We are a prosthetics research workshop. Our wearers have lost the right arm above the elbow, and the hand's nerves have been moved into muscle and skin of the upper arm.
We need a powered artificial arm, elbow to fingers, that obeys those muscles and gives back a sense of touch and of movement.

1. Twelve a year, each fitted to one wearer.
2. The limb is 60 mm across at 27 mm above its end and 85 mm at 115 mm. To match the other arm, the elbow axis may lie at most 60 mm below the limb's end.
3. Two muscles give signals, front and back, 60 to 80 mm above the limb's end.
4. The touch site is in front, 40 mm above the end. Press the skin there by at least 8 mm and 8 N, following the force on thumb, index and middle fingertip.
5. The movement site is level with it, 65° round to the outside. Vibrate the muscle there at 90 Hz, at least 0.8 mm peak to peak.
6. Powered elbow: straight to at least 120°, full travel within 1.5 s. Powered hand rotation: at least 160°. Upper-arm rotation: at least 80° each way, staying put where it is set.
7. Carry 1 kg in the hand. Grip with 25 N at the fingertips, pinch small things, hold handles, and close within 1.5 s.
8. Elbow and grip hold without power. With a flat battery, the other hand can still move the elbow and open the fingers.
9. At most 2.5 kg, 95 mm across the forearm and 470 mm from elbow axis to fingertip.
10. Twelve hours on a charge. Overnight charging from an IEC 60601-1 charger, with nothing moving.
11. Sweat and light rain.
12. After a fall, repairable at our bench.

We have machining, printing, casting, laminating, sewing and electronics benches, and outside suppliers for sheet metal, moulding, forging, gears, heat treatment, plating and circuit boards.

## Design

I start with the load that sizes most of the arm: 1 kg in the palm with the forearm level. The payload sits 319 mm from the elbow axis, so it asks 3.1 N m. I allow 0.9 kg for the forearm at about 110 mm and 0.52 kg for the hand at about 290 mm, which add 1.0 and 1.5 N m. The elbow must carry 5.6 N m.

**The short space under the limb**

The elbow axis may lie 60 mm below the limb's end. For powered upper-arm rotation, motor, gearhead and clutch alone would take 40 mm, and the stem already takes 20 mm above the axis. That leaves nothing for bearings and the socket's floor. The other hand can set this rotation, so I use a friction turntable. A brass ring on the elbow stem turns under an aluminium collar fixed to the socket, and a sprung plate clamps the collar from above. The axis ends up 52 mm below the limb.

Four spring stacks of 155 N give 620 N. At a friction of 0.12, the lining at 19.7 mm mean radius gives 1.5 N m, and the greased face under the collar about as much, so it slips near 3 N m. With the upper arm leaning 25°, the load asks 5.6 × sin 25° = 2.4 N m. With the upper arm level it asks all 5.6. A brake screw, reached from outside, presses on the plate's rim and raises the hold to about 6, but a lining worn by 0.1 mm would take that back to 5.6. So a second screw stands at a right angle to the first. Each rubs on the rim at 22 mm and presses the ring's hub against the collar at 17.5 mm, where the two together press 1.41 times as hard as one. The second therefore adds 3 × (22 + 0.41 × 17.5) / (22 + 17.5) = 2.2 N m, and both hold about 8. A pin in a track stops the turn at 90° each way.

The socket is printed in PA12 from a scan of the limb, with a 2.8 mm wall. An inner socket and a bought silicone liner fit inside it. Three bars press into the limb, because a round socket would turn on it. A sewn cap and chest strap carry the weight.

**An elbow that is strongest when level**

A reducer on the elbow axis would give the same torque at every angle, and would sit where the stem and the electrode lead already are. A screw pushing a crank can put its leverage where gravity needs it. The crank pin is 18 mm from the axis and the drive swings on trunnions 80 mm away. The lever is 6.7 mm with the arm straight, at least 15.8 mm from 45 to 90°, and 7.0 mm at 135°.

A 24 mm brushless motor gives 8.8 mN m/A × 2.7 A = 24 mN m. Through 14:1 and a 2 mm lead that is 1,050 N without losses; I count on 660 N, and 1,000 N at peak. From 45 to 90° this gives 10.4 N m against 5.6. At 135°, with the upper arm hanging, it gives 4.6 against 4.0. A roller clutch holds the screw without current, and a pull knob lifts its rollers when the battery is flat.

In a fall the hand becomes a long lever on this screw. The crank pin is therefore brass with two 3.5 mm necks, 19 mm² together, which should shear near 4.5 kN. The screw is rated at 5 kN static and its thrust bearings at 15.

Two milled 7075 plates form the forearm's frame. The cells lie in windows in these plates, with the elbow motor swinging between them. The wrist drive follows end to end, with about 13 mm between the elbow motor and the wrist's end plate. Putting the cells in line would add their 66 mm to a reach that has less than 60 mm to spare.

The wrist has a shorter motor of the same kind, the same gearhead, and a 16:1 cycloid stage. A weight of 1 kg held 100 mm off the axis asks 1 N m; the drive gives 1.5, and 2.8 at peak. A tolerance ring slips at 3.2 N m in a knock, just above the reducer's rated 3 N m; its maker must confirm that it takes such a shock.

**One motor for four fingers**

Two muscles cannot command four fingers separately. Three more 38 g motors with their clutches would add about 0.13 kg, or 0.4 N m at the elbow. So one motor drives a ball screw of 1 mm lead along the palm, and its carriage pulls a rod that ties the fingers together. The motor's 0.035 N m through 43:17 is 0.089 N m at the screw, which I estimate as 2.9 N m at the knuckles after losses. The index finger is fixed to the rod. The other three sit on rubber sleeves and give about 5°, so that they share a handle. A crossed link in each finger curls its tip.

The thumb has its own motor and a worm. It drives with only 0.4 N m, so in a pinch it closes first and then stands locked while the fingers press against it. With teeth of module 0.8 the worm's lead angle would be 5.6°, close to the friction angle, and a creeping thumb would drop the load. Module 0.6 gives 4.2°. A grip puts 240 N on the wheel's teeth, which are 6 mm wide: with a form factor of 0.35 that is 240 / (6 × 0.6 × 0.35) = 190 MPa, about half the yield of hard-drawn phosphor bronze. The index fingertip leans toward the middle one, and their pads tilt toward each other, so that both meet the thumb in a three-point pinch.

A roller clutch holds the grip. A torque limiter slips at 0.09 N m: 2π × 0.09 / 1 mm = 565 N, on a lever of 10 mm in a pinch. As the tips also uncurl, they move 84 mm per radian at the knuckle, so about 67 N on a fingertip, plus friction, pulls the fingers open.

**Sending touch back**

Force sensors for 10 N sit under the pads of thumb, index and middle finger. After 0.4 mm a plunger lands on the digit, so a hard grip does not crush them. On the socket, a small gear motor with a 5.5 mm crank presses a domed head into the skin: 0.05 N m / 5.5 mm = 9 N. The crank stops 25° short of both dead centres, which leaves 10 mm of stroke and lets the skin push the head out when power is off. The second unit turns an eccentric of 0.5 mm throw at 5,400 rpm.

The muscle signals are amplified 2,000 times right under the limb. Their lead runs through the turntable and one hollow elbow axle. Two 3 mm tactor cables would fill that 6 mm bore by themselves, so they run outside and lie in sprung bights round the wrist. A flat cable coiled in a drum follows the hand's rotation.

**Making and closing it**

At twelve a year I print the shells, digits and socket in PA12, and mill, turn, hob or laser-cut the metal. Only the silicone hand cover and the rubber pads get moulds. Motors, clutches, screws, bearings, cells and liner are bought. Hand, wrist and elbow drive are built as units, then pinned and screwed into the frame. All leads are laid and plugged before the shells close. For service, the hand cover comes off first, as it overlaps the forearm; then three screws open the forearm and three more the hand.

**Against the brief**

- Elbow position: met, 52 mm.
- Muscle signals: two electrode pairs lie over the given sites; signal quality to be tested.
- Touch: depth and force met by calculation. The drawn-back head stands about 1.5 mm outside the skin, so 8.5 mm of its 10 mm stroke goes into it. The 9 N is before friction, with twice the motor torque at peak. It follows the force only up to 10 N on each digit, where the plunger lands. Above that, up to the 25 N grip, it is missed, and the sensors need a wider range.
- Vibration: 90 Hz and 1 mm by geometry; its effect in the muscle is to be tested.
- Elbow: met, 135° in 1.2 s at 113°/s.
- Hand rotation: met, 180°. Upper arm: met for range, 90° each way. That it stays put is to be tested: friction gives 3 N m against 2.4 and, with both brake screws tight and the arm raised, 8 against 5.6, and wear of the lining lowers both. With one screw a raised load could swing down. With both tight, a knock twists the limb with up to 8 N m before the turntable slips, instead of 3, so the wearer loosens them after such work. Whether the limb bears 8 N m until then stays open, and I have to ask you.
- Carrying 1 kg: met with the upper arm hanging; at 120° the lever is 10.4 mm, which gives 6.9 N m against 4.8. With the whole arm held straight out, the elbow needs 5.6 N m and has 4.4 continuous and 6.7 at peak. It can lift briefly, then the clutch must hold. That is met too: 5.6 N m / 6.7 mm asks 840 N of the 1,000 N at peak, and from 5° of bend the lever is 8.5 mm, where the continuous 660 N are enough.
- Grip: not shown. I estimate 2.9 N m / 106 mm = 27 N with the fingers at full stretch, where the curling index tip moves 106 mm per radian at the knuckle. But the losses are a guess, and the limiter slips barely above the motor's torque. The force has to be measured; under 25 N, motor and limiter must grow. Closing takes 0.5 s for the thumb and 0.9 s for the fingers. These 1.4 s leave out starting and braking, so closing has to be timed, and over 1.5 s it needs a faster finger motor. Pinch and handles are to be tested.
- Holding without power: met by the clutches for elbow and fingers. The load turns the elbow's screw with at most 840 N × 2 mm / 2π = 0.27 N m against 2, and the limiter passes 0.09 × 17 / 43 = 0.036 N m to the fingers' clutch against 0.15. The thumb's worm has a lead angle of 4.2°, and its locking must be tested. So must its wheel under a knock: 500 N would ask 400 MPa of one tooth alone, about where the bronze yields, though two teeth share it most of the time.
- Flat battery: the elbow frees by its knob, against the drag of screw and motor, which is to be tested. The fingers open from a pinch, but 67 N plus friction is a firm pull. From a closed fist it is missed: there the thumb lies over the fingers and stays locked. The thumb needs a slipping clutch in its hub; its torque has to be worked out, above a pinch's load but within the other hand's pull.
- Mass: 2.2 kg estimated, to be weighed.
- Size: met, 85 mm across knob and outside cable, and at most 423 mm to the fingertip.
- Running time: 14.8 V × 2.5 Ah = 37 Wh, which at an estimated 3 W mean is 12.3 h. Even with new cells that is too close to twelve to count as met before the mean draw is measured. Cells aged to 80% last 9.9 h: missed. For them the pack must grow to 12 × 3 / 0.8 = 45 Wh, which thickens the forearm and lengthens charging; the frame's windows and the rails under the boards have to be laid out anew round it.
- Charging: met, 2.5 Ah / 0.8 A = 3.1 h and a slower end, under four hours in all, from an IEC 60601-1 charger with the drives idle.
- Sweat and rain: to be tested. The boards are coated and the top seam has a cord, but the elbow has no seals.
- Falls: the brass pin can be replaced at the bench. Its margin under the screw's rating is only a tenth, so pins from each bar need a shear test. The outside cables can also snag and jerk the wearer, so they need plugs that pull apart. Their place has to be worked out, clear of the eyes in which the cables slide and of the bent forearm, which leaves the touch cable about 4 mm.

**Thumb, sensors, cables and pack aren't ready**

The thumb's slipping clutch, the wider force sensors, the cable plugs and the larger pack aren't in the model that follows, and they hold up its release.

design.py (build123d, millimetres) builds the pieces and their assembly, and ends with product, the parts list, where each made piece names the folder of its shop programs. Its other words: bodies: what moves as one, the first standing still; joins: how the copies of a body hold; joints: a tree, each at 0 in the pose drawn; stops: copies that meet at the end of a range; loops: pins that close a linkage; couples: gears, screws, belts and cables; cables: drawn only; order: each copy with the way it comes from, and how far; show: about six seconds of the product at work; stands: false if it is held, hung or bolted down; mounted: what a wall, door or bench holds; bends: pressed aside as the other moves; yearly: how many are made in a year; spec: the ratings, loads, sizes and flows of such a product; drives: what moves each axis; tools: tool points with their payload. Part 1 of 5:

FILE: design.py
"""Above-elbow myoelectric arm with touch and movement feedback: a right arm with socket, harness, powered elbow, wrist and hand."""

import math
from functools import cache

from build123d import *


# ---- Pose. In every frame X points forward, Y toward the wearer's body and Z up.
ELBOW_HEIGHT = 38.4
ABDUCTION = 14
FLEXION = 70  # from the straight arm
FLEXION_MAX = 135
SUPINATION = 23
# Upper arm and forearm are measured from where their centre lines cross in this pose. The elbow's axle lies so far before and above that point
# in the upper arm, toward the crease, so that the fully bent forearm stays clear of the tactors
ELBOW_AXLE_AT = (7, 11)
FOREARM_LENGTH = 250  # to the hand's base
WRIST_DROP = -3  # wrist axis below the forearm's centre line

# ---- Fits
PRESS, NYLON_PRESS = 0.02, 0.05
BEARING_PRESS = 0.012  # m5
RUN = 0.05
BOND = 0.1
PRINT_PLAY = 0.25
LEAD_IN = 0.3
BACKLASH = 0.04
SHAFT_HOLE = 3.02  # on the small motors' shafts
PITCH = {1.6: 0.35, 2: 0.4, 2.5: 0.45, 3: 0.5, 4: 0.7, 6: 1}
CLEARANCE = {1.6: 1.8, 2: 2.3, 2.5: 2.8, 3: 3.4, 4: 4.5}

# ---- Socket and harness: (radius, height)
SOCKET_BELLY = [(28.5, 49), (32.6, 62), (36.9, 75), (40.7, 88), (43.7, 105), (45.3, 124)]
SOCKET_FLARE = 0.127  # radius gained for each mm of height above the belly
SOCKET_WALL = 2.8
RING_FOOT, RING_TOP, BAND_TOP = (134, 8, 4), (163, 9, 8), (221, 12, 14)  # slanted edges: height, rise toward the body, fall toward the front
RING_OUTSIDE = [(49.5, 118), (53.4, 180)]
BAND_WALL = 2
CUP = [(0, 58), (16, 60), (27, 67.5), (32.3, 78), (35, 90), (36.7, 104), (37.8, 130), (41.5, 156), (47.2, 178)]  # inner socket
CUP_WALL, LINER_WALL = 1.8, 3
ELECTRODES = [(35, 124), (35, 142), (170, 124), (170, 142), (260, 124)]  # angle, height: biceps pair, triceps pair, reference
CONTACT_D, CONTACT_DEPTH, DISC_THICK, DISC_HUB = 8, 2.1, 0.8, 5
MAGNET_FLOOR, TAG_THICK = 1, 0.3
CUP_BARS, BAR_RADIUS, BAR_CREST = (90, 210, 330), 14, [(31, 70), (35, 140)]  # angles; the crest's (radius, height)
DRIP_RING, DRIP_EDGE = (24.2, 25.2), 61
CUP_BEADS, CUP_KEY = (60, 180, 300), 120  # angles
ELECTRODE_BOARD_SIZE, ELECTRODE_BOARD_Z, ELECTRODE_BOARD_HOLES = (42, 20), 55.5, [(17.5, 6.5), (-17.5, -6.5)]
ELECTRODE_PADS = [(11, -8.3), (8, -8.3), (-19, -7.5), (-19, -4.5), (-10.5, 8.3)]  # on that board
CAP_WALL, CAP_SEAM = 2, -4
# outer edge (y, z), armpit edge (y, z), back x, front x, fullness
CAP_ROWS = [
    (-57, 28, 66, 3, -64, 61, 2),
    (-49, 58, 73, 4, -69, 61, 2.1),
    (-24, 90, 82, 2, -74, 60, 2.2),
    (22, 112, 95, -6, -79, 59, 2.3),
    (72, 118, 113, -22, -83, 60, 2.4),
    (122, 118, 138, -42, -86, 62, 2.5),
    (175, 116, 175, -60, -87, 63, 2.5),
]
CAP_NECK = [(84, 130), (103, 88), (124, 64), (152, 43)]  # (y, z) from the top of the shoulder to the strap
CAP_ARMPIT = [(140, 9), (108, 17), (78, 12), (52, 1)]
CUFF_DEPTH, CUFF_EDGE = 18, 48
ARMPIT_LAND = [(17, -20), (28, 6), (-39, 6), (-16, -20)]  # (x, z): the socket's full wall between the cuff's ends
STRAP_FRONT, STRAP_BACK, STRAP_TURN, STRAP_THICK = 59.5, -89, 320, 1.5
STRAP_TOP = [(126, 55.5), (139, 48), (167, 33), (222, 9), (275, -7), (395, -21)]  # (y, z)
STRAP_FOOT = [(116, 21.5), (140, 10), (171, -4), (226, -27), (280, -42), (395, -57)]
BUCKLE_AT, BUCKLE_SLOPE = (138, 31), -27

# ---- Tactors. X points out of the socket.
BOX_SIZE = (14.8, 26, 37)
BOX_BEVEL, BOX_BLEND, BOX_WALL = 2.2, 1.5, 1
BOX_RADIUS, BOX_HEIGHT, BOX_TILT = 39.5, 90, 9
TOUCH_ANGLE, VIBRATION_ANGLE = 0, -65
PAD_THICK = 3.4
WINDOW_D, RAIL_WINDOW_D, WINDOW_Z = 19, 22, 13
TACTOR_AXIS, TACTOR_FACE = 6.3, 6.8
TACTOR_SCREWS = [(9, -9), (-9, -9)]
SLIDER_HALF, SLIDER_THICK, RAIL_REACH, CRANK_SET_SCREW = 8.2, 2, 6.5, 2.9
TOUCH_THROW, TOUCH_START, TOUCH_HEAD_D = 5.5, 25, 8  # the crank stops this far short of both dead centres
VIBRATION_THROW, VIBRATION_HEAD_D, ROLLER_BORE, ROLLER_D, ROLLER_Z = 0.5, 15, 5, 8, 5.2

# ---- Turntable
STEM_D, STEM_TOP = 46, 31
RING_D, COLLAR_FOOT = 53, 35
COLLAR_D, COLLAR_TOP = 62, 49
COLLAR_WEB, COLLAR_BORE, HUB_D = 39, 54, 35
HUB_CIRCLE, COUNTERBORE, PLATE_THICK, LEAD_BORE = 12.5, 4.2, 3, 12
LINING_THICK, PLATE_D, PLATE_RIM = 0.5, 44, (3, 6)
SPRING_CIRCLE, SHOULDER_D, SHOULDER_LENGTH, SHOULDER_HOLE, STACK = 13, 5, 6, 5.05, 4
BRAKE_D, BRAKE_ANGLES, BRAKE_Z, DRAIN_D, DRAIN_ANGLE = 6, (157.5, 247.5), 43, 1.5, 202.5
FLAP_THICK, FLAP_ANGLE, FLAP_FOOT = 0.5, 48, 10
STOP_RADIUS, STOP_D, TURN_RANGE, TRACK_DEPTH = 22, 4, 90, 2.2
COLLAR_SCREWS, COLLAR_SCREW_Z = (135, 180, 225), 44.2

# ---- Elbow drive
CRANK, CRANK_ANGLE, STEM_FOOT = 18, 243, -13.5
SHEAR_PIN_D, SHEAR_PIN_HALF, SHEAR_NECK_D, SHEAR_NECK = 6, 13, 3.5, (5.6, 6.4)
SLOT_ANGLE, SLOT_FLOOR = 40, 4.1
ROD_D, ROD_LENGTH, ROD_THREAD = 12, 41.5, 6
AXLE_D, AXLE_BORE, AXLE_SEAT, AXLE_FLAT, AXLE_FACE, AXLE_COLLAR_D = 8, 6, 8, 19.5, 22.4, 14
ELBOW_STOP_D, ELBOW_STOP_RADIUS, ELBOW_STOP_ANGLE, ELBOW_STOP_SEAT, ELBOW_STOP_FACE_D, HORN_REACH = 5, 15.5, 200, 10, 7, 18
TRUNNION, TRUNNION_D = (82, -1), 6
HOUSING_FRONT, HOUSING_BACK, HOUSING_HALF, HOUSING_WEB, HOUSING_STEP, HOUSING_WAIST = -8, 14, 13.9, 4, 7, 12.3
SCREW_LEAD, SCREW_TIP, SCREW_BUSH_D, THRUST_D, THRUST_THICK, BACKING_THICK = 2, -56, 8, 19, 4, 1.6
FLANGE_THICK, FLANGE_HOLES = 3.5, [(y, z) for y in (9.5, -9.5) for z in (12.3, -12.3)]
GEARHEAD_D, GEARHEAD_LENGTH, GEARHEAD_CIRCLE, GEARHEAD_RATIO = 22, 16, 8.5, 14
GEARHEAD_SCREWS = (90, 210, 330)
CLUTCH_LENGTH, MOTOR_D, ELBOW_MOTOR_LENGTH, WRIST_MOTOR_LENGTH = 10, 24, 23, 14
GUARD_GAP, GUARD_WALL, GUARD_COLLAR, GUARD_STRAP = 0.5, 0.9, 10, 7
ELBOW_LEAD_D, ELBOW_LEAD_ANGLE, WRIST_LEAD_D, WRIST_LEAD_ANGLES = 3.2, 100, 2.6, (235, 270)  # where it leaves the stator, and its clip
RELEASE_AT, RELEASE_D, RELEASE_FACE, RELEASE_STROKE, RELEASE_PIN_AT, BOWDEN_D = (63, -12), 12, 37.5, 3, 17.2, 2

# ---- Forearm: x, half width, bottom, top, fullness
FOREARM_ROWS = [
    (-33.5, 35, -15, 4, 3.8),
    (-30, 37.5, -23.5, 17, 3.8),
    (-20, 39, -31, 29.5, 3.8),
    (0, 38.5, -32, 33.5, 3.7),
    (25, 38, -33, 29.5, 3.2),
    (60, 38, -35.5, 28.5, 2.8),
    (100, 37, -35.5, 29.5, 2.6),
    (130, 36, -33.5, 28.5, 2.6),
    (160, 34, -31.5, 26.5, 2.55),
    (195, 29, -30.5, 24.5, 2.2),
    (244, 27.3, -30.3, 24.3, 2),
]
SHELL_WALL = 1.8
# The scoop at the crease, round an axis that lies SCOOP_DEPTH under that of the fully bent upper arm: (radius, height)
SCOOP, SCOOP_DEPTH, SCOOP_FLOOR, SCOOP_WALL = [(23.8, 27.8), (28.7, 31.3), (28.7, 54.5), (40.5, 67), (43.5, 72.5), (49, 105)], 14, 10.5, 1.3
SEAM_RUN, SEAM_RIB, SEAM_GROOVE, SEAM_TONGUE, SEAM_CORD_D = (96, 192), (3.8, 3.8), (1.2, 2.6, 2.6), 1.8, 1
CABLE_D, CABLE_NOTCHES, CABLE_NOTCH_X = 3, (190, 111), 216  # notches: degrees from Y toward Z
CABLE_EYES = [(84, -39.4, -6.3, 180, 0), (120, -14.8, 29.6, 105, 0), (44, -9, 12.6, 90, -60)]  # x, y, z, the way that each opens, and its heading
# frame
SIDE_OUTLINE = [(26, 8.3, 10), (52, 8.3, 6), (60.2, 16.5, 6), (80, 16.5, 6), (83, 18, 6), (168, 18, 2), (168, -24, 2), (38, -24, 15)]
EAR_RADIUS = 11
RAIL_IN, RAIL_OUT, EAR_IN, EAR_OUT = 15, 19, 23.5, 28
RAIL_TOP, RAIL_FOOT, SIDE_STEP, RIB_RUN, RIB_OUT = 18, -24, (40, 50), (86, 165), 21
SPACERS = [(45, -17), (68, 12.6)]
TUBE_X, TUBE_BASE, TUBE_FLOOR, TUBE_THREAD = 168, 6.5, 0.8, 7.5
TUBE_SCREWS = [(165, WRIST_DROP + 9), (165, WRIST_DROP - 9)]
SHELL_SCREWS = [(55, -20), (60.5, 10.5), (165, WRIST_DROP)]
PACK_SIZE, PACK_X, PACK_Y = (66.5, 16.8, 33.4), 126.5, 22  # two 16650 cells
PACK_PLAY, HOLDER_WALL, WINDOW_HALF, HOLDER_SCREWS = 0.2, 0.8, 17.3, [(88.5, WRIST_DROP + 8), (88.5, WRIST_DROP - 8)]
SENSOR_SCREWS = [(8, 0), (-8, 0)]
SWITCH_AT, JACK_AT, LAMP_AT, PANEL_Y = (80.5, -13), (81.5, 3), (75, -5), 34.5
BOARD_THICK, BOARD_HOLE_Y = 1.2, 17
MASTER_SIZE, MASTER_X, MASTER_HOLES = (60, 40), 122, (-26, 26)
DRIVER_SIZE, DRIVER_X, DRIVER_HOLES = (64, 40), 115, (-20, 20)
# plugs: the way each opens, in degrees from the board's +x, and its place along that edge
MASTER_PLUGS = {"pack": (90, 13), "switch": (90, -9), "charge": (180, 9), "electrodes": (180, -3), "bus": (270, -8), "vibration": (270, 15), "flex": (0, -6), "touch": (0, 7.5)}
DRIVER_PLUGS = {"bus": (180, 12), "elbow": (180, -6.5), "angle": (0, 11.5), "wrist": (0, -2)}
HAND_PLUGS = {"flex": (180, -6.5), "finger": (0, -6.3), "thumb": (90, 6.5), "middle pad": (0, 4.3), "index pad": (0, 10.3), "thumb pad": (90, -4)}
ELECTRODE_PLUGS = {"lead": (90, 5)}

# ---- Wrist
TUBE_D, TUBE_BORE = 40, 37.2
HEAD_X, HEAD_WEB, HEAD_LENGTH = 216, 8.5, 33
REDUCER_D, REDUCER_FLANGE, REDUCER_RATIO = 25, 2.5, 16
WRIST_BEARING_X, COUPLER_X, COUPLER_D = (228, 235), 225, 20
CLIP_GROOVE, WRIST_RANGE = 33.7, 90
SLIP_SHAFT, SLIP_BORE, SLIP_WIDTH = 12, 14, 8
WRIST_STOP_D, WRIST_STOP_X, WRIST_STOP_SEAT = 3, 247, 5.5
RIBBON_WIDTH, RIBBON_THICK, RIBBON_TURNS, RIBBON_X = 9, 0.3, 5, 238.2
CHEEK_RUN, DRUM_BORE, DRUM_D, DRUM_END, DRUM_SLOT = (231, 233.2), 48, 49.8, 249.7, (21.5, 23.2)
GUIDE_X, GUIDE_WIDTH, LOOP_RADIUS, FLEX_ANGLE = 198, 8, 22.8, 150
GUIDE_GRIPS, GUIDE_EYES = (195, 105), (330, 215)  # vibration, touch

# ---- Hand: x, then (y, z) round the section from the little finger's edge over the back to the ball of the thumb and the palm
HAND_ROWS = [
    (-11, (0, -29.6), (-19, -22.7), (-29.2, -5), (-26, 15.5), (-13, 29), (6, 33), (21, 26), (29, 11), (29.2, -5), (19, -22.7)),
    (-2, (0, -31), (-20, -24), (-29.5, -4), (-26, 19), (-11, 32.5), (9, 36), (25, 29), (32, 13), (30, -5), (20, -24)),
    (8, (0, -33), (-19, -25), (-28, -1), (-23, 24), (-9, 37), (11, 41), (29, 33), (35, 16), (29, -4), (19, -26)),
    (24, (1, -34), (-17, -26), (-26, 3), (-20.5, 31), (-4, 47), (20, 53), (43, 47), (44, 24), (27, 0), (19, -27)),
    (38, (2, -35), (-15, -26), (-24, 6), (-19, 37), (-2, 55), (27, 60), (50, 54), (48, 27), (24, 5), (18, -26)),
    (47, (2, -35.5), (-14, -26), (-22.5, 8), (-18, 39), (-1, 57), (27, 62), (49, 56), (43, 30), (23, 8), (18, -26)),
    (53, (2, -36), (-13, -26), (-21.5, 9), (-17, 40), (-1, 58), (22, 61), (38, 56), (32, 32), (22.5, 8), (18, -26)),
    (58, (3, -36), (-12, -26), (-20.5, 10), (-16, 41), (-1, 58.5), (15, 60), (24, 53), (23, 31), (22, 7), (18, -26)),
    (68, (3, -36), (-11, -26), (-18, 11), (-14, 42), (-1, 59), (11, 60), (19, 52), (21, 30), (21, 6), (17, -26)),
    (80, (3, -35.5), (-9, -26), (-14.5, 12), (-12, 43), (-1, 59), (9, 60), (17, 52), (20, 30), (20, 5), (15, -26)),
    (89, (3, -33), (-6, -24), (-10, 12), (-9, 43), (-1, 57), (7, 58), (13, 51), (16, 30), (16, 5), (11, -25)),
    (94, (3, -27), (-3, -20), (-6, 12), (-5, 41), (0, 52), (6, 53), (10, 47), (12, 29), (12, 5), (8, -21)),
]
COVER_WALL, HAND_WALL, HAND_SHELL_X = 1.5, 1.5, -4
COVER_EDGE = [(91, -45), (88, -28), (80, -8), (76, 5), (70, 15, 12), (76, 34), (81, 52), (84, 70)]  # (x, z) across the back
SHELL_EDGE = [(76, -30), (82, -20), (82.5, -11), (85, -2), (85.5, 32), (83, 40), (75.5, 50)]  # (x, z) over the knuckles
COVER_PALM_EDGE = [(95, -4), (84, 7), (64, 14), (60, 22)]  # (x, y) round the palm
KNUCKLE = (84, 3)
# z, knuckle radius, length, end radius, flexion in the fist, pad's distance, middle and tip segment
FINGERS = {
    "index": (44, 11.8, 49, 11, 78, 6, 25, 12.5),
    "middle": (21, 11.8, 44, 10.8, 87, 1.5, 22, 10),
    "ring": (-1, 11.2, 43, 10.2, 88, 4.5, 22, 11),
    "little": (-20, 9.8, 36, 9.2, 88, 9, 18, 10),
}
FINGER_EDGES = {"index": (32.8, 57), "middle": (10.3, 32.2), "ring": (-11, 9.7), "little": (-31, -11.6)}
PAD_WIDTH, PAD_PROUD, PAD_SEAT = 6.5, 0.4, 1
SEAM_WIDTH, SEAM_DEPTH = 1, 0.6
GRIP_RANGE, PINCH = 72, 35  # from the fist to the open hand, and to where the pads meet the thumb's
# curl in the fist, bend at the outer joint, the tip's lean and its pulp's tilt along the knuckles:
# index and middle finger close in on the thumb from both sides and reach it together, in a tripod
TIPS = {"index": (107, 35, -8, -25), "middle": (89, 32, 0, 25), "ring": (92, 40, 0, 0), "little": (95, 40, 0, 0)}
SENSED = ("index", "middle")
SPRUNG, GIVE = ("middle", "ring", "little"), 5  # these fingers give so many degrees on rubber sleeves
GRIP_PAD_R, GRIP_PAD_HEIGHT, GRIP_PAD_PROUD, PULP_ANGLE, THUMB_PULP_ANGLE = 6, 3, 0.8, 35, -15
SENSOR_D, SENSOR_HEIGHT, SENSOR_STROKE = 8, 2, 0.4
PLUNGER_D, PLUNGER_FLANGE, PLUNGER_HEIGHT = 10.4, 0.8, 2.4
# finger linkage
PIVOT_D, LINK_PIN_D, LINK_CRANK, LINK_THICK = 3, 2, 6, 1.5
LUG_PIN_ANGLE, TIP_PIN_ANGLE = -30, 120  # from the palm, and from the finger in the fist
HUB_R, NECK = 3.1, 2.3  # of the tongue at the middle joint
JOINT_PIN_HALF, TIP_PIN_HALF, AXLE_PLAY, PUNCH_D = 6, 5.5, 0.05, 1.6
LUG_Z, LUG_THICK, LUG_SCREWS, PLATE_END, HEEL_DEPTH = 1, 4, (60, 67), 71, 2.8
TIE_D, TIE_CRANK, TIE_ANGLE, PULL_LENGTH = 5, 10, 127, 43
SLEEVE_D, SLEEVE_Z, TIE_BOSS_D = 9, (-8, -1), 12
HOOD_R, HOOD_TOP, HOOD_ROUND = 9.7, 9, 4  # over the little finger's lug
# finger drive and frame
AXLE_RUN, TIE_RUN = (-28.5, 51.5), (-28, 46)
LEAD_AXIS, FINGER_MOTOR_AXIS = (12, 13), (-3, 13)
MODULE, PINION_TEETH, WHEEL_TEETH, GEAR_X, GEAR_WIDTH = 0.5, 17, 43, 10, 3.5
PINION_HUB_D, PINION_HUB, PINION_SET_SCREW = 7, 2.6, -1
BULKHEAD, MOTOR_WALL, PLATE_Y, BOARD_Y = (19, 29), 22, (-4, -1), -10.8
NUT_HALF, CARRIAGE_LENGTH, CARRIAGE_WALL, NUT_PIN_D, NUT_PIN_DEPTH = 10, 9, 7, 4, 4.5
BALL_SCREW_LEAD, BALL_SCREW_END, BALL_NUT_D, BALL_NUT_LENGTH, LEAD_THRUST = 1, 62.5, 12, 11, 4
FINGER_CLUTCH_X, FINGER_CLUTCH_SEAT, LIMITER_SPIGOT, LIMITER_END = 14, 16.4, 8, 18
LEAD_BUSH_D, GUIDE_ROD_AXIS, GUIDE_ROD_D, GUIDE_ROD_RUN, GUIDE_ROD_POST = 5.5, (3.7, -6), 6, (20, 70), 5
GUIDE_ROD_PLAY, CARRIAGE_SLEEVE, CARRIAGE_SLEEVE_HALF = 0.03, 22, 4.6
BULKHEAD_TOP, WHEEL_HOLE_CIRCLE = 19, 7.1
BASE_THICK, BASE_HALF, BASE_POSTS = 7, 14, [(-6.5, -12.5), (8, -12), (-6, 25.3)]
HAND_BOARD_SIZE, HAND_BOARD_AT = (39, 41), (35.5, 12.5)
HAND_BOARD_HOLES = [(x, z) for x in (24, 51) for z in (-4.5, 29.5)]
LEAD_WAY = (63.5, 29.3)
HAND_SHELL_SCREWS = [(52, -15.5), (34, -15.5), (49, 47.5)]
# thumb: (x, y, z, radius) from its hinge
THUMB_HINGE, THUMB_RANGE = (41, 38), 55
THUMB_PATH = [(0, 0, 47, 9.6), (16, 28, 41, 9.2), (42.5, 28.7, 28.5, 6.3)]
THUMB_HUB_R, THUMB_TOP = 10.5, 57
# thumb drive
WORM_MODULE, WORM_PITCH_D, WORM_TEETH, WORM_Z, WORM_SKEW = 0.6, 8.2, 28, 37.5, 45
WORM_WHEEL_WIDTH, WORM_WALLS, WORM_KEYS = 6, (-16.5, -12.5, 7, 10), 5
WORM_BUSH_D, WORM_BUSH_FLANGE, WORM_THRUST_D, WORM_THRUST, THUMB_MOTOR_NOSE = 4.5, 0.75, 8, 3.5, 3.5
THUMB_PIN_D, THUMB_PIN_LENGTH, THUMB_PIN_SEAT = 5, 20, 31.5
THUMB_GROOVE = [(41.5, 25.4, 28.5), (19, 21.6, 39), (9.6, 2.4, 45.5)]  # floor of the sensor lead's groove
BRACKET_FLOOR, BRACKET_SCREWS, BRACKET_THREAD = (27, 31), [(39.5, 30.5), (39.5, 38.5)], 6

X, Y, Z = Vector(1, 0, 0), Vector(0, 1, 0), Vector(0, 0, 1)
CUT = Mode.SUBTRACT


# ---------------------------------------------------------------- Frames


def polar(radius, angle, z=0):
    return Vector(radius * math.cos(math.radians(angle)), radius * math.sin(math.radians(angle)), z)


def facing(point, way, across=None):
    """A place at point with its z axis along way."""
    return Plane(origin=point, z_dir=way, x_dir=across).location


def joining(a, b):
    """A place at a with its x axis toward b."""
    return Pos(a) * Rot(0, 0, math.degrees(math.atan2((b - a).Y, (b - a).X)))


def slanted(height, rise, fall):
    return Pos(0, 0, height) * Rot(rise, fall, 0)


def box_place(angle):
    return Rot(0, 0, angle) * Pos(BOX_RADIUS, 0, BOX_HEIGHT) * Rot(0, BOX_TILT, 0)


FORE = Pos(0, 0, ELBOW_HEIGHT) * Rot(0, 0, -90) * Rot(-ABDUCTION, 0, 0)
UPPER = FORE * Rot(0, FLEXION - 90, 0)
SHOULDER = UPPER * slanted(*BAND_TOP)
TOUCH, VIBRATION = UPPER * box_place(TOUCH_ANGLE), UPPER * box_place(VIBRATION_ANGLE)
STEM_AXLE = Vector(ELBOW_AXLE_AT[0], 0, ELBOW_AXLE_AT[1])
FORE_AXLE = STEM_AXLE.rotate(Axis.Y, FLEXION - 90)
ELBOW = FORE * Pos(FORE_AXLE)
CRANK_PIN = STEM_AXLE + (X * CRANK).rotate(Axis.Y, -CRANK_ANGLE)
ELBOW_STOP = STEM_AXLE + (X * ELBOW_STOP_RADIUS).rotate(Axis.Y, -ELBOW_STOP_ANGLE)


def upper_arm(flexion):
    """The upper arm's frame at this flexion, seen from the forearm."""
    return Pos(FORE_AXLE) * Rot(0, flexion - 90, 0) * Pos(-STEM_AXLE)


def pin_to_trunnion(flexion):
    return Vector(TRUNNION[0], 0, TRUNNION[1]) - (upper_arm(flexion) * Pos(CRANK_PIN)).position


PIN_TO_TRUNNION = pin_to_trunnion(FLEXION)
DRIVE = FORE * Pos(TRUNNION[0], 0, TRUNNION[1]) * Rot(0, -math.degrees(math.atan2(PIN_TO_TRUNNION.Z, PIN_TO_TRUNNION.X)), 0)
ROD_EYE = -PIN_TO_TRUNNION.length
WRIST = FORE * Pos(0, 0, WRIST_DROP)
HAND = WRIST * Pos(FOREARM_LENGTH, 0, 0) * Rot(SUPINATION, 0, 0)
ELBOW_MOTOR = DRIVE * facing((HOUSING_BACK + FLANGE_THICK, 0, 0), -X, Y)
WRIST_MOTOR = WRIST * facing((HEAD_X - REDUCER_FLANGE - FLANGE_THICK, 0, 0), X, Y)
THUMB = HAND * Pos(*THUMB_HINGE, 0)
WORM_SET = THUMB * Rot(0, 0, WORM_SKEW)
WORM_DISTANCE = (WORM_MODULE * WORM_TEETH + WORM_PITCH_D) / 2
WORM = WORM_SET * facing((-WORM_DISTANCE, 0, WORM_Z), Y, X)
TIE = Vector(*KNUCKLE) + polar(TIE_CRANK, TIE_ANGLE)
NUT_PIN = Vector(TIE.X - math.sqrt(PULL_LENGTH**2 - (TIE.Y - LEAD_AXIS[0]) ** 2), LEAD_AXIS[0])
PULL_Z = (LEAD_AXIS[1] + NUT_HALF + 0.1, LEAD_AXIS[1] - NUT_HALF - 0.1 - LINK_THICK)
LUG_PIN = polar(LINK_CRANK, LUG_PIN_ANGLE)


def plug_mouth(size, angle, along):
    """Where a plug opens at the edge of its board."""
    way = polar(1, angle)
    return Vector(way.X * size[0] / 2 + abs(way.Y) * along, way.Y * size[1] / 2 + abs(way.X) * along)


def knuckle_place(finger):
    return HAND * Pos(*KNUCKLE, FINGERS[finger][0])


def finger_place(finger):
    return knuckle_place(finger) * Rot(0, 0, FINGERS[finger][4])


def tip_place(finger):
    return finger_place(finger) * Pos(FINGERS[finger][2], 0, 0) * Rot(0, 0, TIPS[finger][0])


def tip_pin(finger):
    return polar(LINK_CRANK, TIP_PIN_ANGLE - TIPS[finger][0])


def link_end(finger):
    """The pin in the fingertip, seen from the knuckle."""
    return (knuckle_place(finger).inverse() * tip_place(finger) * Pos(tip_pin(finger))).position


# ---------------------------------------------------------------- Features


def rod(d, start, way, length, mode=Mode.ADD):
    add(Solid.make_cylinder(d / 2, length, Plane(start, z_dir=way)), mode=mode)


def bore(d, start, way, depth):
    rod(d, start, way, depth, CUT)


def drilled(d, start, way, depth):
    """A blind hole that ends in the drill's point."""
    add(facing(start, way) * spun([(0, 0), (d / 2, 0), (d / 2, depth), (0, depth + 0.3 * d)]), mode=CUT)


def lead_in(d, start, way):
    add(facing(start, way) * spun([(0, -0.2), (d / 2 + LEAD_IN + 0.2, -0.2), (d / 2 - 0.2, LEAD_IN + 0.2), (0, LEAD_IN + 0.2)]), mode=CUT)


def tapped(d, start, way, depth):
    drilled(d - PITCH[d], start, way, depth + 2 * PITCH[d])
    bore(d, start, way, depth)


def countersink(d):
    return 2.24 * d + 0.2


def countersunk(d, start, way, depth):
    head, shank = countersink(d) / 2, CLEARANCE[d] / 2
    add(facing(start, way) * spun([(0, -1), (head + 0.3, -1), (head + 0.3, -0.3), (shank, head - shank), (shank, depth), (0, depth)]), mode=CUT)


def block(xs, ys, zs, mode=Mode.ADD):
    low = Vector(min(xs), min(ys), min(zs))
    add(Solid.make_box(*(Vector(max(xs), max(ys), max(zs)) - low), Plane(low)), mode=mode)


def outline(corners):
    """A face through corners (u, v), or (u, v, radius) where one is rounded."""
    face = Face(Wire.make_polygon([c[:2] for c in corners]))
    for u, v, radius in (c for c in corners if len(c) > 2):
        face = face.fillet_2d(radius, [min(face.vertices(), key=lambda p: math.hypot(p.X - u, p.Y - v))])
    return face


def curved(*runs):
    """A face bounded by splines through each run of points, with straight lines between the runs."""
    edges = [Edge.make_spline([Vector(p) for p in run]) for run in runs if len(run) > 1]
    edges += [Edge.make_line(a[-1], b[0]) for a, b in zip(runs, runs[1:] + runs[:1])]
    return Face(Wire(edges))


def prism(face, axis, start, end, mode=Mode.ADD):
    """Extrudes a face along an axis. Its (u, v) are (y, z) for X, (x, z) for Y and (x, y) for Z."""
    plane = Plane.YZ if axis == X else Plane.XZ if axis == Y else Plane.XY
    add(Solid.extrude(Pos(axis * start) * (plane * face), axis * (end - start)), mode=mode)


def spun(profile):
    """The solid of revolution about Z of a face, or of corners (radius, z)."""
    return Solid.revolve(Plane.XZ * (profile if isinstance(profile, Face) else outline(profile)), 360, Axis.Z)


def capsule(a, radius_a, b, radius_b):
    """Two balls and the cone that touches both."""
    length = (Vector(b) - Vector(a)).length
    lean = math.degrees(math.asin((radius_a - radius_b) / length))
    far = Vector(0, length)
    edges = [
        Edge.make_three_point_arc(polar(radius_a, -90), polar(radius_a, -45), polar(radius_a, lean)),
        Edge.make_line(polar(radius_a, lean), far + polar(radius_b, lean)),
        Edge.make_three_point_arc(far + polar(radius_b, lean), far + polar(radius_b, 45), far + polar(radius_b, 90)),
        Edge.make_line(far + polar(radius_b, 90), polar(radius_a, -90)),
    ]
    way = Vector(b) - Vector(a)
    return facing(a, way, Z.cross(way).rotate(Axis((0, 0, 0), way), -25)) * spun(Face(Wire(edges)))


def swept(radius, first, last, reach=60):
    """The room that a bar of this half width takes as it swings about the origin from one angle to another."""
    start, end = polar(radius, first - 90), polar(radius, last + 90)
    corners = [end, end + polar(reach, last), polar(1.5 * reach, (first + last) / 2), start + polar(reach, first), start]
    back = Edge.make_three_point_arc(start, polar(radius, (first + last) / 2 + 180), end)
    return Face(Wire([back, *(Edge.make_line(p, q) for p, q in zip(corners, corners[1:]))]))


def gear(module, teeth):
    """Involute outline of 20 degrees, with a tooth on +X."""
    pitch = module * teeth / 2
    base, root, tip = pitch * math.cos(math.radians(20)), pitch - 1.25 * module, pitch + module
    involute = lambda r: math.tan(a := math.acos(min(base / r, 1))) - a
    half = lambda r: math.degrees((math.pi * module / 2 - BACKLASH) / (2 * pitch) + involute(pitch) - involute(r))
    radii, edges = (root, pitch, tip), []
    for at in (360 * k / teeth for k in range(teeth)):
        up, down = [polar(r, at - half(r)) for r in radii], [polar(r, at + half(r)) for r in radii[::-1]]
        edges += [Edge.make_three_point_arc(*up), Edge.make_line(up[-1], down[0]), Edge.make_three_point_arc(*down)]
        edges.append(Edge.make_line(down[-1], polar(root, at + 360 / teeth - half(root))))
    return Face(Wire(edges))


def oval(centre, half_u, half_v, fullness):
    """Points round a section: 2 is an ellipse, 4 nearly square."""
    ways = [polar(1, 7.5 + 15 * k) for k in range(24)]
    return [centre + (half_u * w.X + half_v * w.Y) / (abs(w.X) ** fullness + abs(w.Y) ** fullness) ** (1 / fullness) for w in ways]


def flowing(rings, wall=0, count=26):
    """A smooth solid through rings of points. With wall: the room inside it, whose ends stay flat."""
    steps = [max((q - p).length for p, q in zip(a, b)) for a, b in zip(rings, rings[1:])]
    rates = [[(q - p) / h for p, q in zip(a, b)] for a, b, h in zip(rings, rings[1:], steps)]
    slopes = [rates[0], *([(p + q) / 2 for p, q in zip(a, b)] for a, b in zip(rates, rates[1:])), rates[-1]]
    grid = []
    for i in range(count):
        s, k = i * sum(steps) / (count - 1), 0
        while k < len(steps) - 1 and s > steps[k]:
            s, k = s - steps[k], k + 1
        t, h = s / steps[k], steps[k]
        grid.append([a * ((1 + 2 * t) * (1 - t) ** 2) + p * (t * (1 - t) ** 2 * h) + b * (t * t * (3 - 2 * t)) + q * (t * t * (t - 1) * h) for a, b, p, q in zip(rings[k], rings[k + 1], slopes[k], slopes[k + 1])])
    wires = []
    for i, ring in enumerate(grid):
        before, after, size = grid[max(i - 1, 0)], grid[min(i + 1, count - 1)], len(ring)
        square = (ring[size // 3] - ring[0]).cross(ring[2 * size // 3] - ring[0]).normalized()
        square *= math.copysign(1, square.dot(after[0] - before[0]))
        hand = math.copysign(1, square.dot((ring[size // 3] - ring[0]).cross(ring[2 * size // 3] - ring[0])))
        points = []
        for j, p in enumerate(ring):
            inward = (after[j] - before[j]).cross(ring[(j + 1) % size] - ring[j - 1]).normalized() * (hand * wall)
            if i in (0, count - 1):
                inward -= square * inward.dot(square)
                inward += square * (wall * (-0.5 if i == 0 else 0.5))
            points.append(p + inward)
        wires.append(Wire([Edge.make_spline(points, periodic=True, parameters=list(range(size + 1)))]))
    return Solid.make_loft(wires)


# ---------------------------------------------------------------- Socket and harness


def socket_radius(height):
    radius, belly = SOCKET_BELLY[-1]
    return radius + SOCKET_FLARE * (height - belly)


def sleeve(inner, outer, foot, top):
    """A conical sleeve between two offsets from the socket's skin."""
    return spun([(socket_radius(h) + offset, h) for offset, h in ((inner, foot), (outer, foot), (outer, top), (inner, top))])


def inside(points, wall):
    """A profile moved inward by wall."""
    points = [Vector(p) for p in points]
    ways = [(points[min(k + 1, len(points) - 1)] - points[max(k - 1, 0)]).normalized() if p.X else X for k, p in enumerate(points)]
    return [(p.X - wall * w.Y, p.Y + wall * w.X) for p, w in zip(points, ways)]


def cup_shell(outer, inner):
    """The part of the limb's cup between two depths under its outside. Three bars press into the limb, round its bone, and keep the cup from turning on it."""
    foot, top = (Vector(r + BAR_RADIUS, 0, h) for r, h in BAR_CREST)
    bars = lambda depth: [Rot(0, 0, angle) * capsule(foot, BAR_RADIUS + depth, top, BAR_RADIUS + depth) for angle in CUP_BARS]
    skin = inside(CUP, outer)
    with BuildPart(mode=Mode.PRIVATE) as shell:
        add(Rot(0, 0, 150) * spun(curved(skin, [(0, skin[-1][1])])))
        add(bars(outer), mode=CUT)
        with BuildPart(mode=CUT):
            room = inside(CUP, inner)
            add(Rot(0, 0, 150) * spun(curved(room, [(room[-1][0], room[-1][1] + 2)], [(0, room[-1][1] + 2)])))
            add(bars(inner), mode=CUT)
    return shell.part


def electrode_place(angle, height):
    """On the inner socket's outside, with z pointing away from the limb."""
    skin = Edge.make_spline([Vector(p) for p in CUP])
    t = min((k / 400 for k in range(401)), key=lambda t: abs((skin @ t).Y - height))
    return Rot(0, 0, angle) * facing(((skin @ t).X, 0, (skin @ t).Y), ((skin % t).Y, 0, -(skin % t).X), Y)


def rim_ring(depth, offset=0):
    """Points round the socket at a depth under its slanted rim, seen from that rim."""
    to_socket, points = slanted(*BAND_TOP), []
    for way in oval(Vector(), Y, X, 2):
        reach = socket_radius(BAND_TOP[0])
        for _ in range(8):
            p = (to_socket * Pos(way * reach - Z * depth)).position
            reach += socket_radius(p.Z) + offset - math.hypot(p.X, p.Y)
        points.append(way * reach - Z * depth)
    return points


def make_socket():
    top, spigot = 250, (COLLAR_BORE - BOND) / 2
    room = [(spigot - 4.4, COLLAR_TOP + 1)] + [(r - SOCKET_WALL, h) for r, h in SOCKET_BELLY[1:]]
    skin = curved(SOCKET_BELLY, [(socket_radius(top), top)], [(socket_radius(top) - SOCKET_WALL, top)], room[::-1], [(spigot - 4.4, COLLAR_WEB + 0.5)],
                  [(spigot - 0.6, COLLAR_WEB + 0.5)], [(spigot, COLLAR_WEB + 1.1)], [(spigot, COLLAR_TOP)])
    depth, width, height = BOX_SIZE
    rim, cup_top = slanted(*BAND_TOP), CUP[-1][1] + 1
    with BuildPart() as lining:
        add(Rot(0, 0, 110) * sleeve(-SOCKET_WALL - 1.2, 0.4 - SOCKET_WALL, cup_top + 3, top))
        with Locations(rim):
            block((-80, 80), (-80, 80), (-CUFF_DEPTH - 3, 5), Mode.INTERSECT)
    with BuildPart() as rebate:  # the shoulder cap's cuff is sewn in here, under the band
        add(Rot(0, 0, 110) * sleeve(-CAP_WALL, 1, 170, top))
        with Locations(rim):
            block((-80, 80), (-80, 80), (-CUFF_DEPTH - 0.5, 5), Mode.INTERSECT)
            prism(outline(ARMPIT_LAND), Y, 0, 80, CUT)
    with BuildPart() as socket:
        add(Rot(0, 0, 110) * spun(skin))
        add(lining.part)
        split(bisect_by=Plane(rim), keep=Keep.BOTTOM)
        add(rebate.part, mode=CUT)
        for p in rim_ring(CUFF_DEPTH / 2, 1):
            if p.Y < CUFF_EDGE:
                mouth = (rim * Pos(p)).position
                bore(1.6, mouth, -Vector(mouth.X, mouth.Y), 7)
        wall = socket_radius(cup_top) - SOCKET_WALL
        with Locations(*(Rot(0, 0, angle) for angle in CUP_BEADS)):  # the inner socket snaps under three beads
            prism(outline([(wall + 0.6, cup_top - 0.5), (wall - 0.6, cup_top + 0.7), (wall + 0.6, cup_top + 2.8)]), Y, -4, 4)
        with Locations(Rot(0, 0, CUP_KEY)):
            block((wall - 1.6, wall + 0.5), (-1.5, 1.5), (cup_top - 4, cup_top))
        with Locations(box_place(TOUCH_ANGLE), box_place(VIBRATION_ANGLE)):
            prism(outline([(y * (width / 2 + 0.1), z * (height / 2 + 0.1), 2.5) for y, z in ((1, 1), (-1, 1), (-1, -1), (1, -1))]), X, 0, depth, CUT)
            prism(outline([(y * (width / 2 - 0.2), z * (height / 2 - 0.2), 2.5) for y, z in ((1, 1), (-1, 1), (-1, -1), (1, -1))]), X, -PAD_THICK, 0)  # flat pad
            block((0, depth), (-width / 2 - 1, width / 2 + 1), (-9, 11), CUT)  # room for the cover's walls to spring, and for a fingernail
            bore(RAIL_WINDOW_D, (0.01, 0, WINDOW_Z), -X, 8)
            for y, z in TACTOR_SCREWS:
                bore(3, (0, y, z), -X, 8)
        for angle in COLLAR_SCREWS:
            bore(4, polar(spigot + 1, angle, COLLAR_SCREW_Z), polar(-1, angle), 7)
        with Locations(*(Rot(0, 0, angle) for angle in BRAKE_ANGLES)):  # ways of the brake screws
            prism(outline([(y * (BRAKE_D / 2 + 0.3), z, *r) for y, z, *r in ((1, COLLAR_WEB), (1, BRAKE_Z + 3.3, 3.2), (-1, BRAKE_Z + 3.3, 3.2), (-1, COLLAR_WEB))]), X, 15, 30, CUT)
    return socket.part


def make_inner_socket():
    # Takes the liner, and carries the magnets that meet its electrodes and the board that amplifies them. Its floor is closed, and a drip ring
    # sheds the sweat that runs down its outside past that board. It snaps out to reach the turntable's screws
    radius, rim = CUP[-1]
    wall = lambda height: socket_radius(height) - SOCKET_WALL - BOND
    with BuildPart() as cup:
        with Locations(*ELECTRODE_BOARD_HOLES):
            rod(6, Z * ELECTRODE_BOARD_Z, Z, 8)
        add(spun([(r, DRIP_EDGE) for r in DRIP_RING] + [(r, DRIP_EDGE + 8) for r in DRIP_RING[::-1]]))
        add(spun(curved(inside(CUP, CUP_WALL / 2), [(0, rim)])), mode=CUT)
        add(cup_shell(0, CUP_WALL))
        add(spun([(radius - 2.6, rim - 6), (wall(rim - 6), rim - 6), (wall(rim + 1), rim + 1), (radius - 0.8, rim + 1)]))
        with Locations(Rot(0, 0, CUP_KEY)):
            block((wall(rim + 1) - 1.8, 60), (-1.7, 1.7), (rim - 7, rim + 2), CUT)
        with Locations(box_place(TOUCH_ANGLE), box_place(VIBRATION_ANGLE)):
            bore(RAIL_WINDOW_D, (0, 0, WINDOW_Z), -X, 14)
        with Locations(*(electrode_place(*e) for e in ELECTRODES)):
            rod(CONTACT_D + 3, -Z * 1.2, Z, 1.2 + MAGNET_FLOOR)
            bore(CONTACT_D + 0.3, -Z * 0.1, -Z, 4)
            bore(CLEARANCE[2], -Z, Z, 4)
        with Locations(*ELECTRODE_BOARD_HOLES):
            bore(3, Z * ELECTRODE_BOARD_Z, Z, 4.2)
    return cup.part


def make_liner():
    # Bought liner, punched for the electrodes and the touch tactor. It comes out with the limb
    with BuildPart() as liner:
        add(cup_shell(CUP_WALL + 0.05, CUP_WALL + LINER_WALL))
        with Locations(box_place(TOUCH_ANGLE)):
            bore(WINDOW_D, (0, 0, WINDOW_Z), -X, 16)
        with Locations(*(electrode_place(*e) for e in ELECTRODES)):
            bore(DISC_HUB, (0, 0, 0), -Z, 8)
            bore(CONTACT_D + 0.2, (0, 0, 0), -Z, CONTACT_DEPTH + DISC_THICK)  # squeezed by the disc
    return liner.part


DISC_HEIGHT = CUP_WALL + LINER_WALL - CONTACT_DEPTH
STUD_D, STUD_RELIEF = 1.6, 1
ELECTRODE_PROFILE = [(0, -2), (2.5, -2), (4.5, -1), (4.5, 0), (0.55, 0), (0.55, STUD_RELIEF), (STUD_D / 2, STUD_RELIEF), (STUD_D / 2, DISC_HEIGHT - 0.3), (0.6, DISC_HEIGHT - 0.1), (0, DISC_HEIGHT - 0.1)]
DISC_PROFILE = [(STUD_D / 2, 0), (DISC_HUB / 2, 0), (DISC_HUB / 2, DISC_HEIGHT - DISC_THICK), (CONTACT_D / 2, DISC_HEIGHT - DISC_THICK), (CONTACT_D / 2, DISC_HEIGHT), (STUD_D / 2, DISC_HEIGHT)]


def make_electrode():
    # Dome on the skin, with a threaded stud
    with BuildPart() as dome:
        add(spun(ELECTRODE_PROFILE))
    return dome.part


def make_electrode_disc():
    # Magnetic stainless: the dome screws into it through the liner
    with BuildPart() as disc:
        add(spun(DISC_PROFILE))
    return disc.part


def make_pale_ring():
    (foot_r, foot), (top_r, top) = RING_OUTSIDE
    with BuildPart() as ring:
        add(spun([(socket_radius(foot) + BOND, foot), (foot_r, foot), (top_r, top), (socket_radius(top) + BOND, top)]))
        split(bisect_by=Plane(slanted(*RING_FOOT)), keep=Keep.TOP)
        split(bisect_by=Plane(slanted(*RING_TOP)), keep=Keep.BOTTOM)
    return ring.part


def make_band():
    with BuildPart() as band:
        add(sleeve(BOND, BAND_WALL, 140, 250))
        split(bisect_by=Plane(slanted(*RING_TOP)), keep=Keep.TOP)
        split(bisect_by=Plane(slanted(*BAND_TOP)), keep=Keep.BOTTOM)
    return band.part


def buckle_place():
    return Pos(STRAP_BACK + STRAP_THICK, *BUCKLE_AT) * Rot(BUCKLE_SLOPE, 0, 0) * Rot(0, 180, 0)


def cap_shape(depth):
    """The shoulder under the cap at this depth, with the cuff that goes on down the socket."""
    rings = [oval(Vector((back + front) / 2, (y0 + y1) / 2, (z0 + z1) / 2), Vector(0, y1 - y0, z1 - z0) / 2, X * (front - back) / 2, n) for y0, z0, y1, z1, back, front, n in CAP_ROWS]
    return flowing([ring[-3:] + ring[:-3] for ring in [*(rim_ring(CUFF_DEPTH * k, 0.05) for k in (3, 2, 1, 0)), *rings]], depth, 38)


def cap_opening():
    return curved(CAP_NECK, CAP_ARMPIT, [(CUFF_EDGE, 0.5)], [(CUFF_EDGE, -CUFF_DEPTH)], [(-120, -CUFF_DEPTH)], [(-120, -90)], [(200, -90)], [(200, 130)])


@cache
def cap_cloth():
    with BuildPart() as cloth:
        add(cap_shape(0))
        add(cap_shape(CAP_WALL), mode=CUT)
        prism(cap_opening(), X, -120, 120, CUT)
    return cloth.part


def make_shoulder_cap(side):
    # Two panels of padded stretch cloth, sewn along the crest. It moves with the shoulder, and is folded down to let the limb in
    with BuildPart() as panel:
        add(cap_cloth())
        block((CAP_SEAM, side * 120), (-100, 200), (-50, 150), Mode.INTERSECT)
    return panel.part


def strap_side():
    return curved(STRAP_TOP, STRAP_FOOT[::-1])


def make_chest_strap():
    radius, middle = (STRAP_FRONT - STRAP_BACK) / 2, (STRAP_FRONT + STRAP_BACK) / 2
    with BuildPart() as strap:
        with BuildSketch():
            with Locations((middle, STRAP_TURN / 2)):
                SlotCenterToCenter(STRAP_TURN, 2 * radius, rotation=90)
                SlotCenterToCenter(STRAP_TURN, 2 * (radius - STRAP_THICK), rotation=90, mode=CUT)
        extrude(amount=100, both=True)
        prism(strap_side(), X, -120, 120, Mode.INTERSECT)
    return strap.part


def make_buckle():
    # Bought side-release buckle at the strap's back end
    with BuildPart() as buckle:
        prism(outline([(-14, -20, 3), (10, -20, 3), (10, 20, 3), (-14, 20, 3)]), X, -1.6, 5.5)
        block((0, STRAP_THICK), (-14, 10), (-18, 18), CUT)
        block((4, 5.5), (-14, -8), (-16, 16), CUT)
    return buckle.part


# ---------------------------------------------------------------- Tactors


def make_tactor_cover():
    depth, width, height = BOX_SIZE
    wall = width / 2 - BOX_WALL
    with BuildPart() as cover:
        with BuildSketch(Plane.YZ):
            RectangleRounded(width, height, 2.5)
        extrude(amount=depth)
        chamfer(cover.faces().sort_by(Axis.X)[-1].edges(), BOX_BEVEL)
        fillet(cover.edges().filter_by_position(Axis.X, depth - BOX_BEVEL - 0.1, depth - BOX_BEVEL + 0.1), BOX_BLEND)
        with BuildPart(mode=CUT) as room:
            with BuildSketch(Plane.YZ):
                RectangleRounded(2 * wall, height - 2 * BOX_WALL, 1.8)
            extrude(amount=depth - BOX_WALL)
            chamfer(room.faces().sort_by(Axis.X)[-1].edges(), BOX_BEVEL - 0.6)
        for side in (1, -1):  # snap beads that slope both ways, and a pry notch beside each
            prism(outline([(0.1, side * (wall + 0.1)), (1.1, side * (wall - 0.65)), (1.4, side * (wall - 0.65)), (2.15, side * (wall + 0.1))]), Z, -3, 5)
            block((0, 1.5), (side * (wall - 1), side * width), (-9, -5), CUT)
        grip = CABLE_D / 2 - 0.1  # the notch pinches the cable's jacket and relieves its joints
        prism(outline([(-1, -grip), (TACTOR_AXIS + grip, -grip, 1.3), (TACTOR_AXIS + grip, grip, 1.3), (-1, grip)]), Z, -height, -height / 2 + 1.5, CUT)
    return cover.part


def make_tactor_carrier():
    # Holds the motor and guides the slider
    _, width, height = BOX_SIZE
    half, top, lip = width / 2 - BOX_WALL - 0.15, height / 2 - BOX_WALL - 0.15, SLIDER_HALF - 0.7
    with BuildPart() as carrier:
        prism(outline([(half, TACTOR_FACE), (-half, TACTOR_FACE), (-half, -top, 1.8), (half, -top, 1.8)]), X, 0, 1.2)
        for side in (1, -1):
            block((0, 11), (side * 6.1, side * half), (-3.5, TACTOR_FACE))  # cheek
            block((0, 12.4), (side * lip, side * 10.6), (TACTOR_FACE, WINDOW_Z + 2.3))  # rail
            block((-2.5, 0), (side * lip, side * 9.7), (WINDOW_Z - 2.3, WINDOW_Z + 2.3))
            block((-RAIL_REACH, -2.5), (side * (SLIDER_HALF + 0.2), side * 9.7), (WINDOW_Z - 2.3, WINDOW_Z + 2.3))
            block((0, 11), (side * 4.5, side * lip), (TACTOR_FACE, TACTOR_FACE + 0.9))  # stop for the gearbox
            prism(outline([(0, side * (half - 0.65)), (1.35, side * (half - 0.65)), (3, side * (half + 1)), (0, side * (half + 1))]), Z, -4, 6, CUT)  # ledge for the cover's bead
        block((-3, 14), (-SLIDER_HALF - 0.2, SLIDER_HALF + 0.2), (WINDOW_Z - SLIDER_THICK / 2 - 0.2, WINDOW_Z + SLIDER_THICK / 2 + 0.2), CUT)
        for y, z in TACTOR_SCREWS:
            bore(2.4, (0, y, z), X, 2)
    return carrier.part


def slider_blade(outer, inner):
    prism(outline([(outer, SLIDER_HALF, 1), (inner, SLIDER_HALF, 1), (inner, -SLIDER_HALF, 1), (outer, -SLIDER_HALF, 1)]), Z, -SLIDER_THICK / 2, SLIDER_THICK / 2)


TOUCH_PIN = polar(TOUCH_THROW, TOUCH_START)
TONGUE_HALF, TONGUE_END, HEAD_FOOT = 2.5, -5.5, -2

def make_touch_slider():
    # Yoke. The crank's pin meets the near end of its slot at both ends of the 10 mm stroke, where the skin can still push it back
    pin = TACTOR_AXIS + TOUCH_PIN.X
    half = [(pin + 2.2, SLIDER_HALF, 1), (0.5, SLIDER_HALF, 1), (0.5, TOUCH_HEAD_D / 2, 0.5), (HEAD_FOOT, TOUCH_HEAD_D / 2), (HEAD_FOOT, TONGUE_HALF), (TONGUE_END, TONGUE_HALF, 0.5)]
    with BuildPart() as slider:
        prism(outline(half + [(x, -y, *r) for x, y, *r in half[::-1]]), Z, -SLIDER_THICK / 2, SLIDER_THICK / 2)
        with BuildSketch(Plane.XY.offset(-2)):
            with Locations((pin, (TOUCH_PIN.Y + TOUCH_THROW + 0.15) / 2)):
                SlotCenterToCenter(TOUCH_THROW + 0.05 - TOUCH_PIN.Y, LINK_PIN_D + 0.15, rotation=90)
        extrude(amount=4, mode=CUT)
    return slider.part


def make_touch_head():
    # The dome that presses the skin
    with BuildPart() as head:
        add(facing(X * HEAD_FOOT, -X) * spun([(0, 0), (TOUCH_HEAD_D / 2, 0), (TOUCH_HEAD_D / 2, 6.2, 3.5), (0, 6.2)]))
        block((TONGUE_END - 0.3, 0), (NYLON_PRESS / 2 - TONGUE_HALF, TONGUE_HALF - NYLON_PRESS / 2), (-SLIDER_THICK / 2, SLIDER_THICK / 2), CUT)
    return head.part


def make_vibration_slider():
    # Yoke with the flat head that shakes the muscle through the liner
    pin = TACTOR_AXIS + VIBRATION_THROW
    with BuildPart() as slider:
        slider_blade(pin + 6, -3.5)
        add(facing((-3.2, 0, 0), -X) * spun([(0, 0), (VIBRATION_HEAD_D / 2, 0), (VIBRATION_HEAD_D / 2, 3.4, 1.5), (0, 3.4)]))
        with BuildSketch(Plane.XY.offset(-2)):
            with Locations((pin, 0)):
                SlotCenterToCenter(2 * VIBRATION_THROW + 0.6, ROLLER_D + 0.15, rotation=90)
        extrude(amount=4, mode=CUT)
    return slider.part


CRANK_PROFILE = [(SHAFT_HOLE / 2, 1.3), (SHAFT_HOLE / 2 + LEAD_IN, 1), (7, 1), (7.2, 1.2), (7.2, 4.6), (7, 4.8), (SHAFT_HOLE / 2, 4.8)]


def make_touch_crank():
    with BuildPart() as crank:
        add(spun(CRANK_PROFILE))
        bore(LINK_PIN_D - PRESS, (TOUCH_THROW, 0, 0), Z, 6)
        bore(2, (0, 0, CRANK_SET_SCREW), -X, 8)
    return crank.part


ROLLER_SEAT = (ROLLER_BORE - 0.03) / 2  # for retaining compound
ECCENTRIC_PROFILE = [(0, 1), (3.5, 1), (3.5, ROLLER_Z - 0.5), (2.9, ROLLER_Z - 0.5), (2.9, ROLLER_Z), (ROLLER_SEAT, ROLLER_Z), (ROLLER_SEAT, 7.2), (2.3, 7.5), (0, 7.5)]


def make_eccentric():
    # Carries a ball bearing that rolls in the yoke
    with BuildPart() as cam:
        add(spun(ECCENTRIC_PROFILE))
        bore(SHAFT_HOLE, (-VIBRATION_THROW, 0, 0), Z, 8)
        bore(2, (0, 0, CRANK_SET_SCREW), X, 4)
    return cam.part


# ---------------------------------------------------------------- Turntable and elbow

COLLAR_PROFILE = [
    (HUB_D / 2, COLLAR_FOOT + 0.4), (HUB_D / 2 + 0.4, COLLAR_FOOT), (COLLAR_D / 2 - 0.5, COLLAR_FOOT), (COLLAR_D / 2, COLLAR_FOOT + 0.5),
    (COLLAR_D / 2, COLLAR_TOP - 0.5), (COLLAR_D / 2 - 0.5, COLLAR_TOP), (COLLAR_BORE / 2 + 0.4, COLLAR_TOP), (COLLAR_BORE / 2, COLLAR_TOP - 0.4),
    (COLLAR_BORE / 2, COLLAR_WEB), (HUB_D / 2, COLLAR_WEB),
]
DRAIN_Z = COLLAR_WEB + DRAIN_D / 2 + 0.1
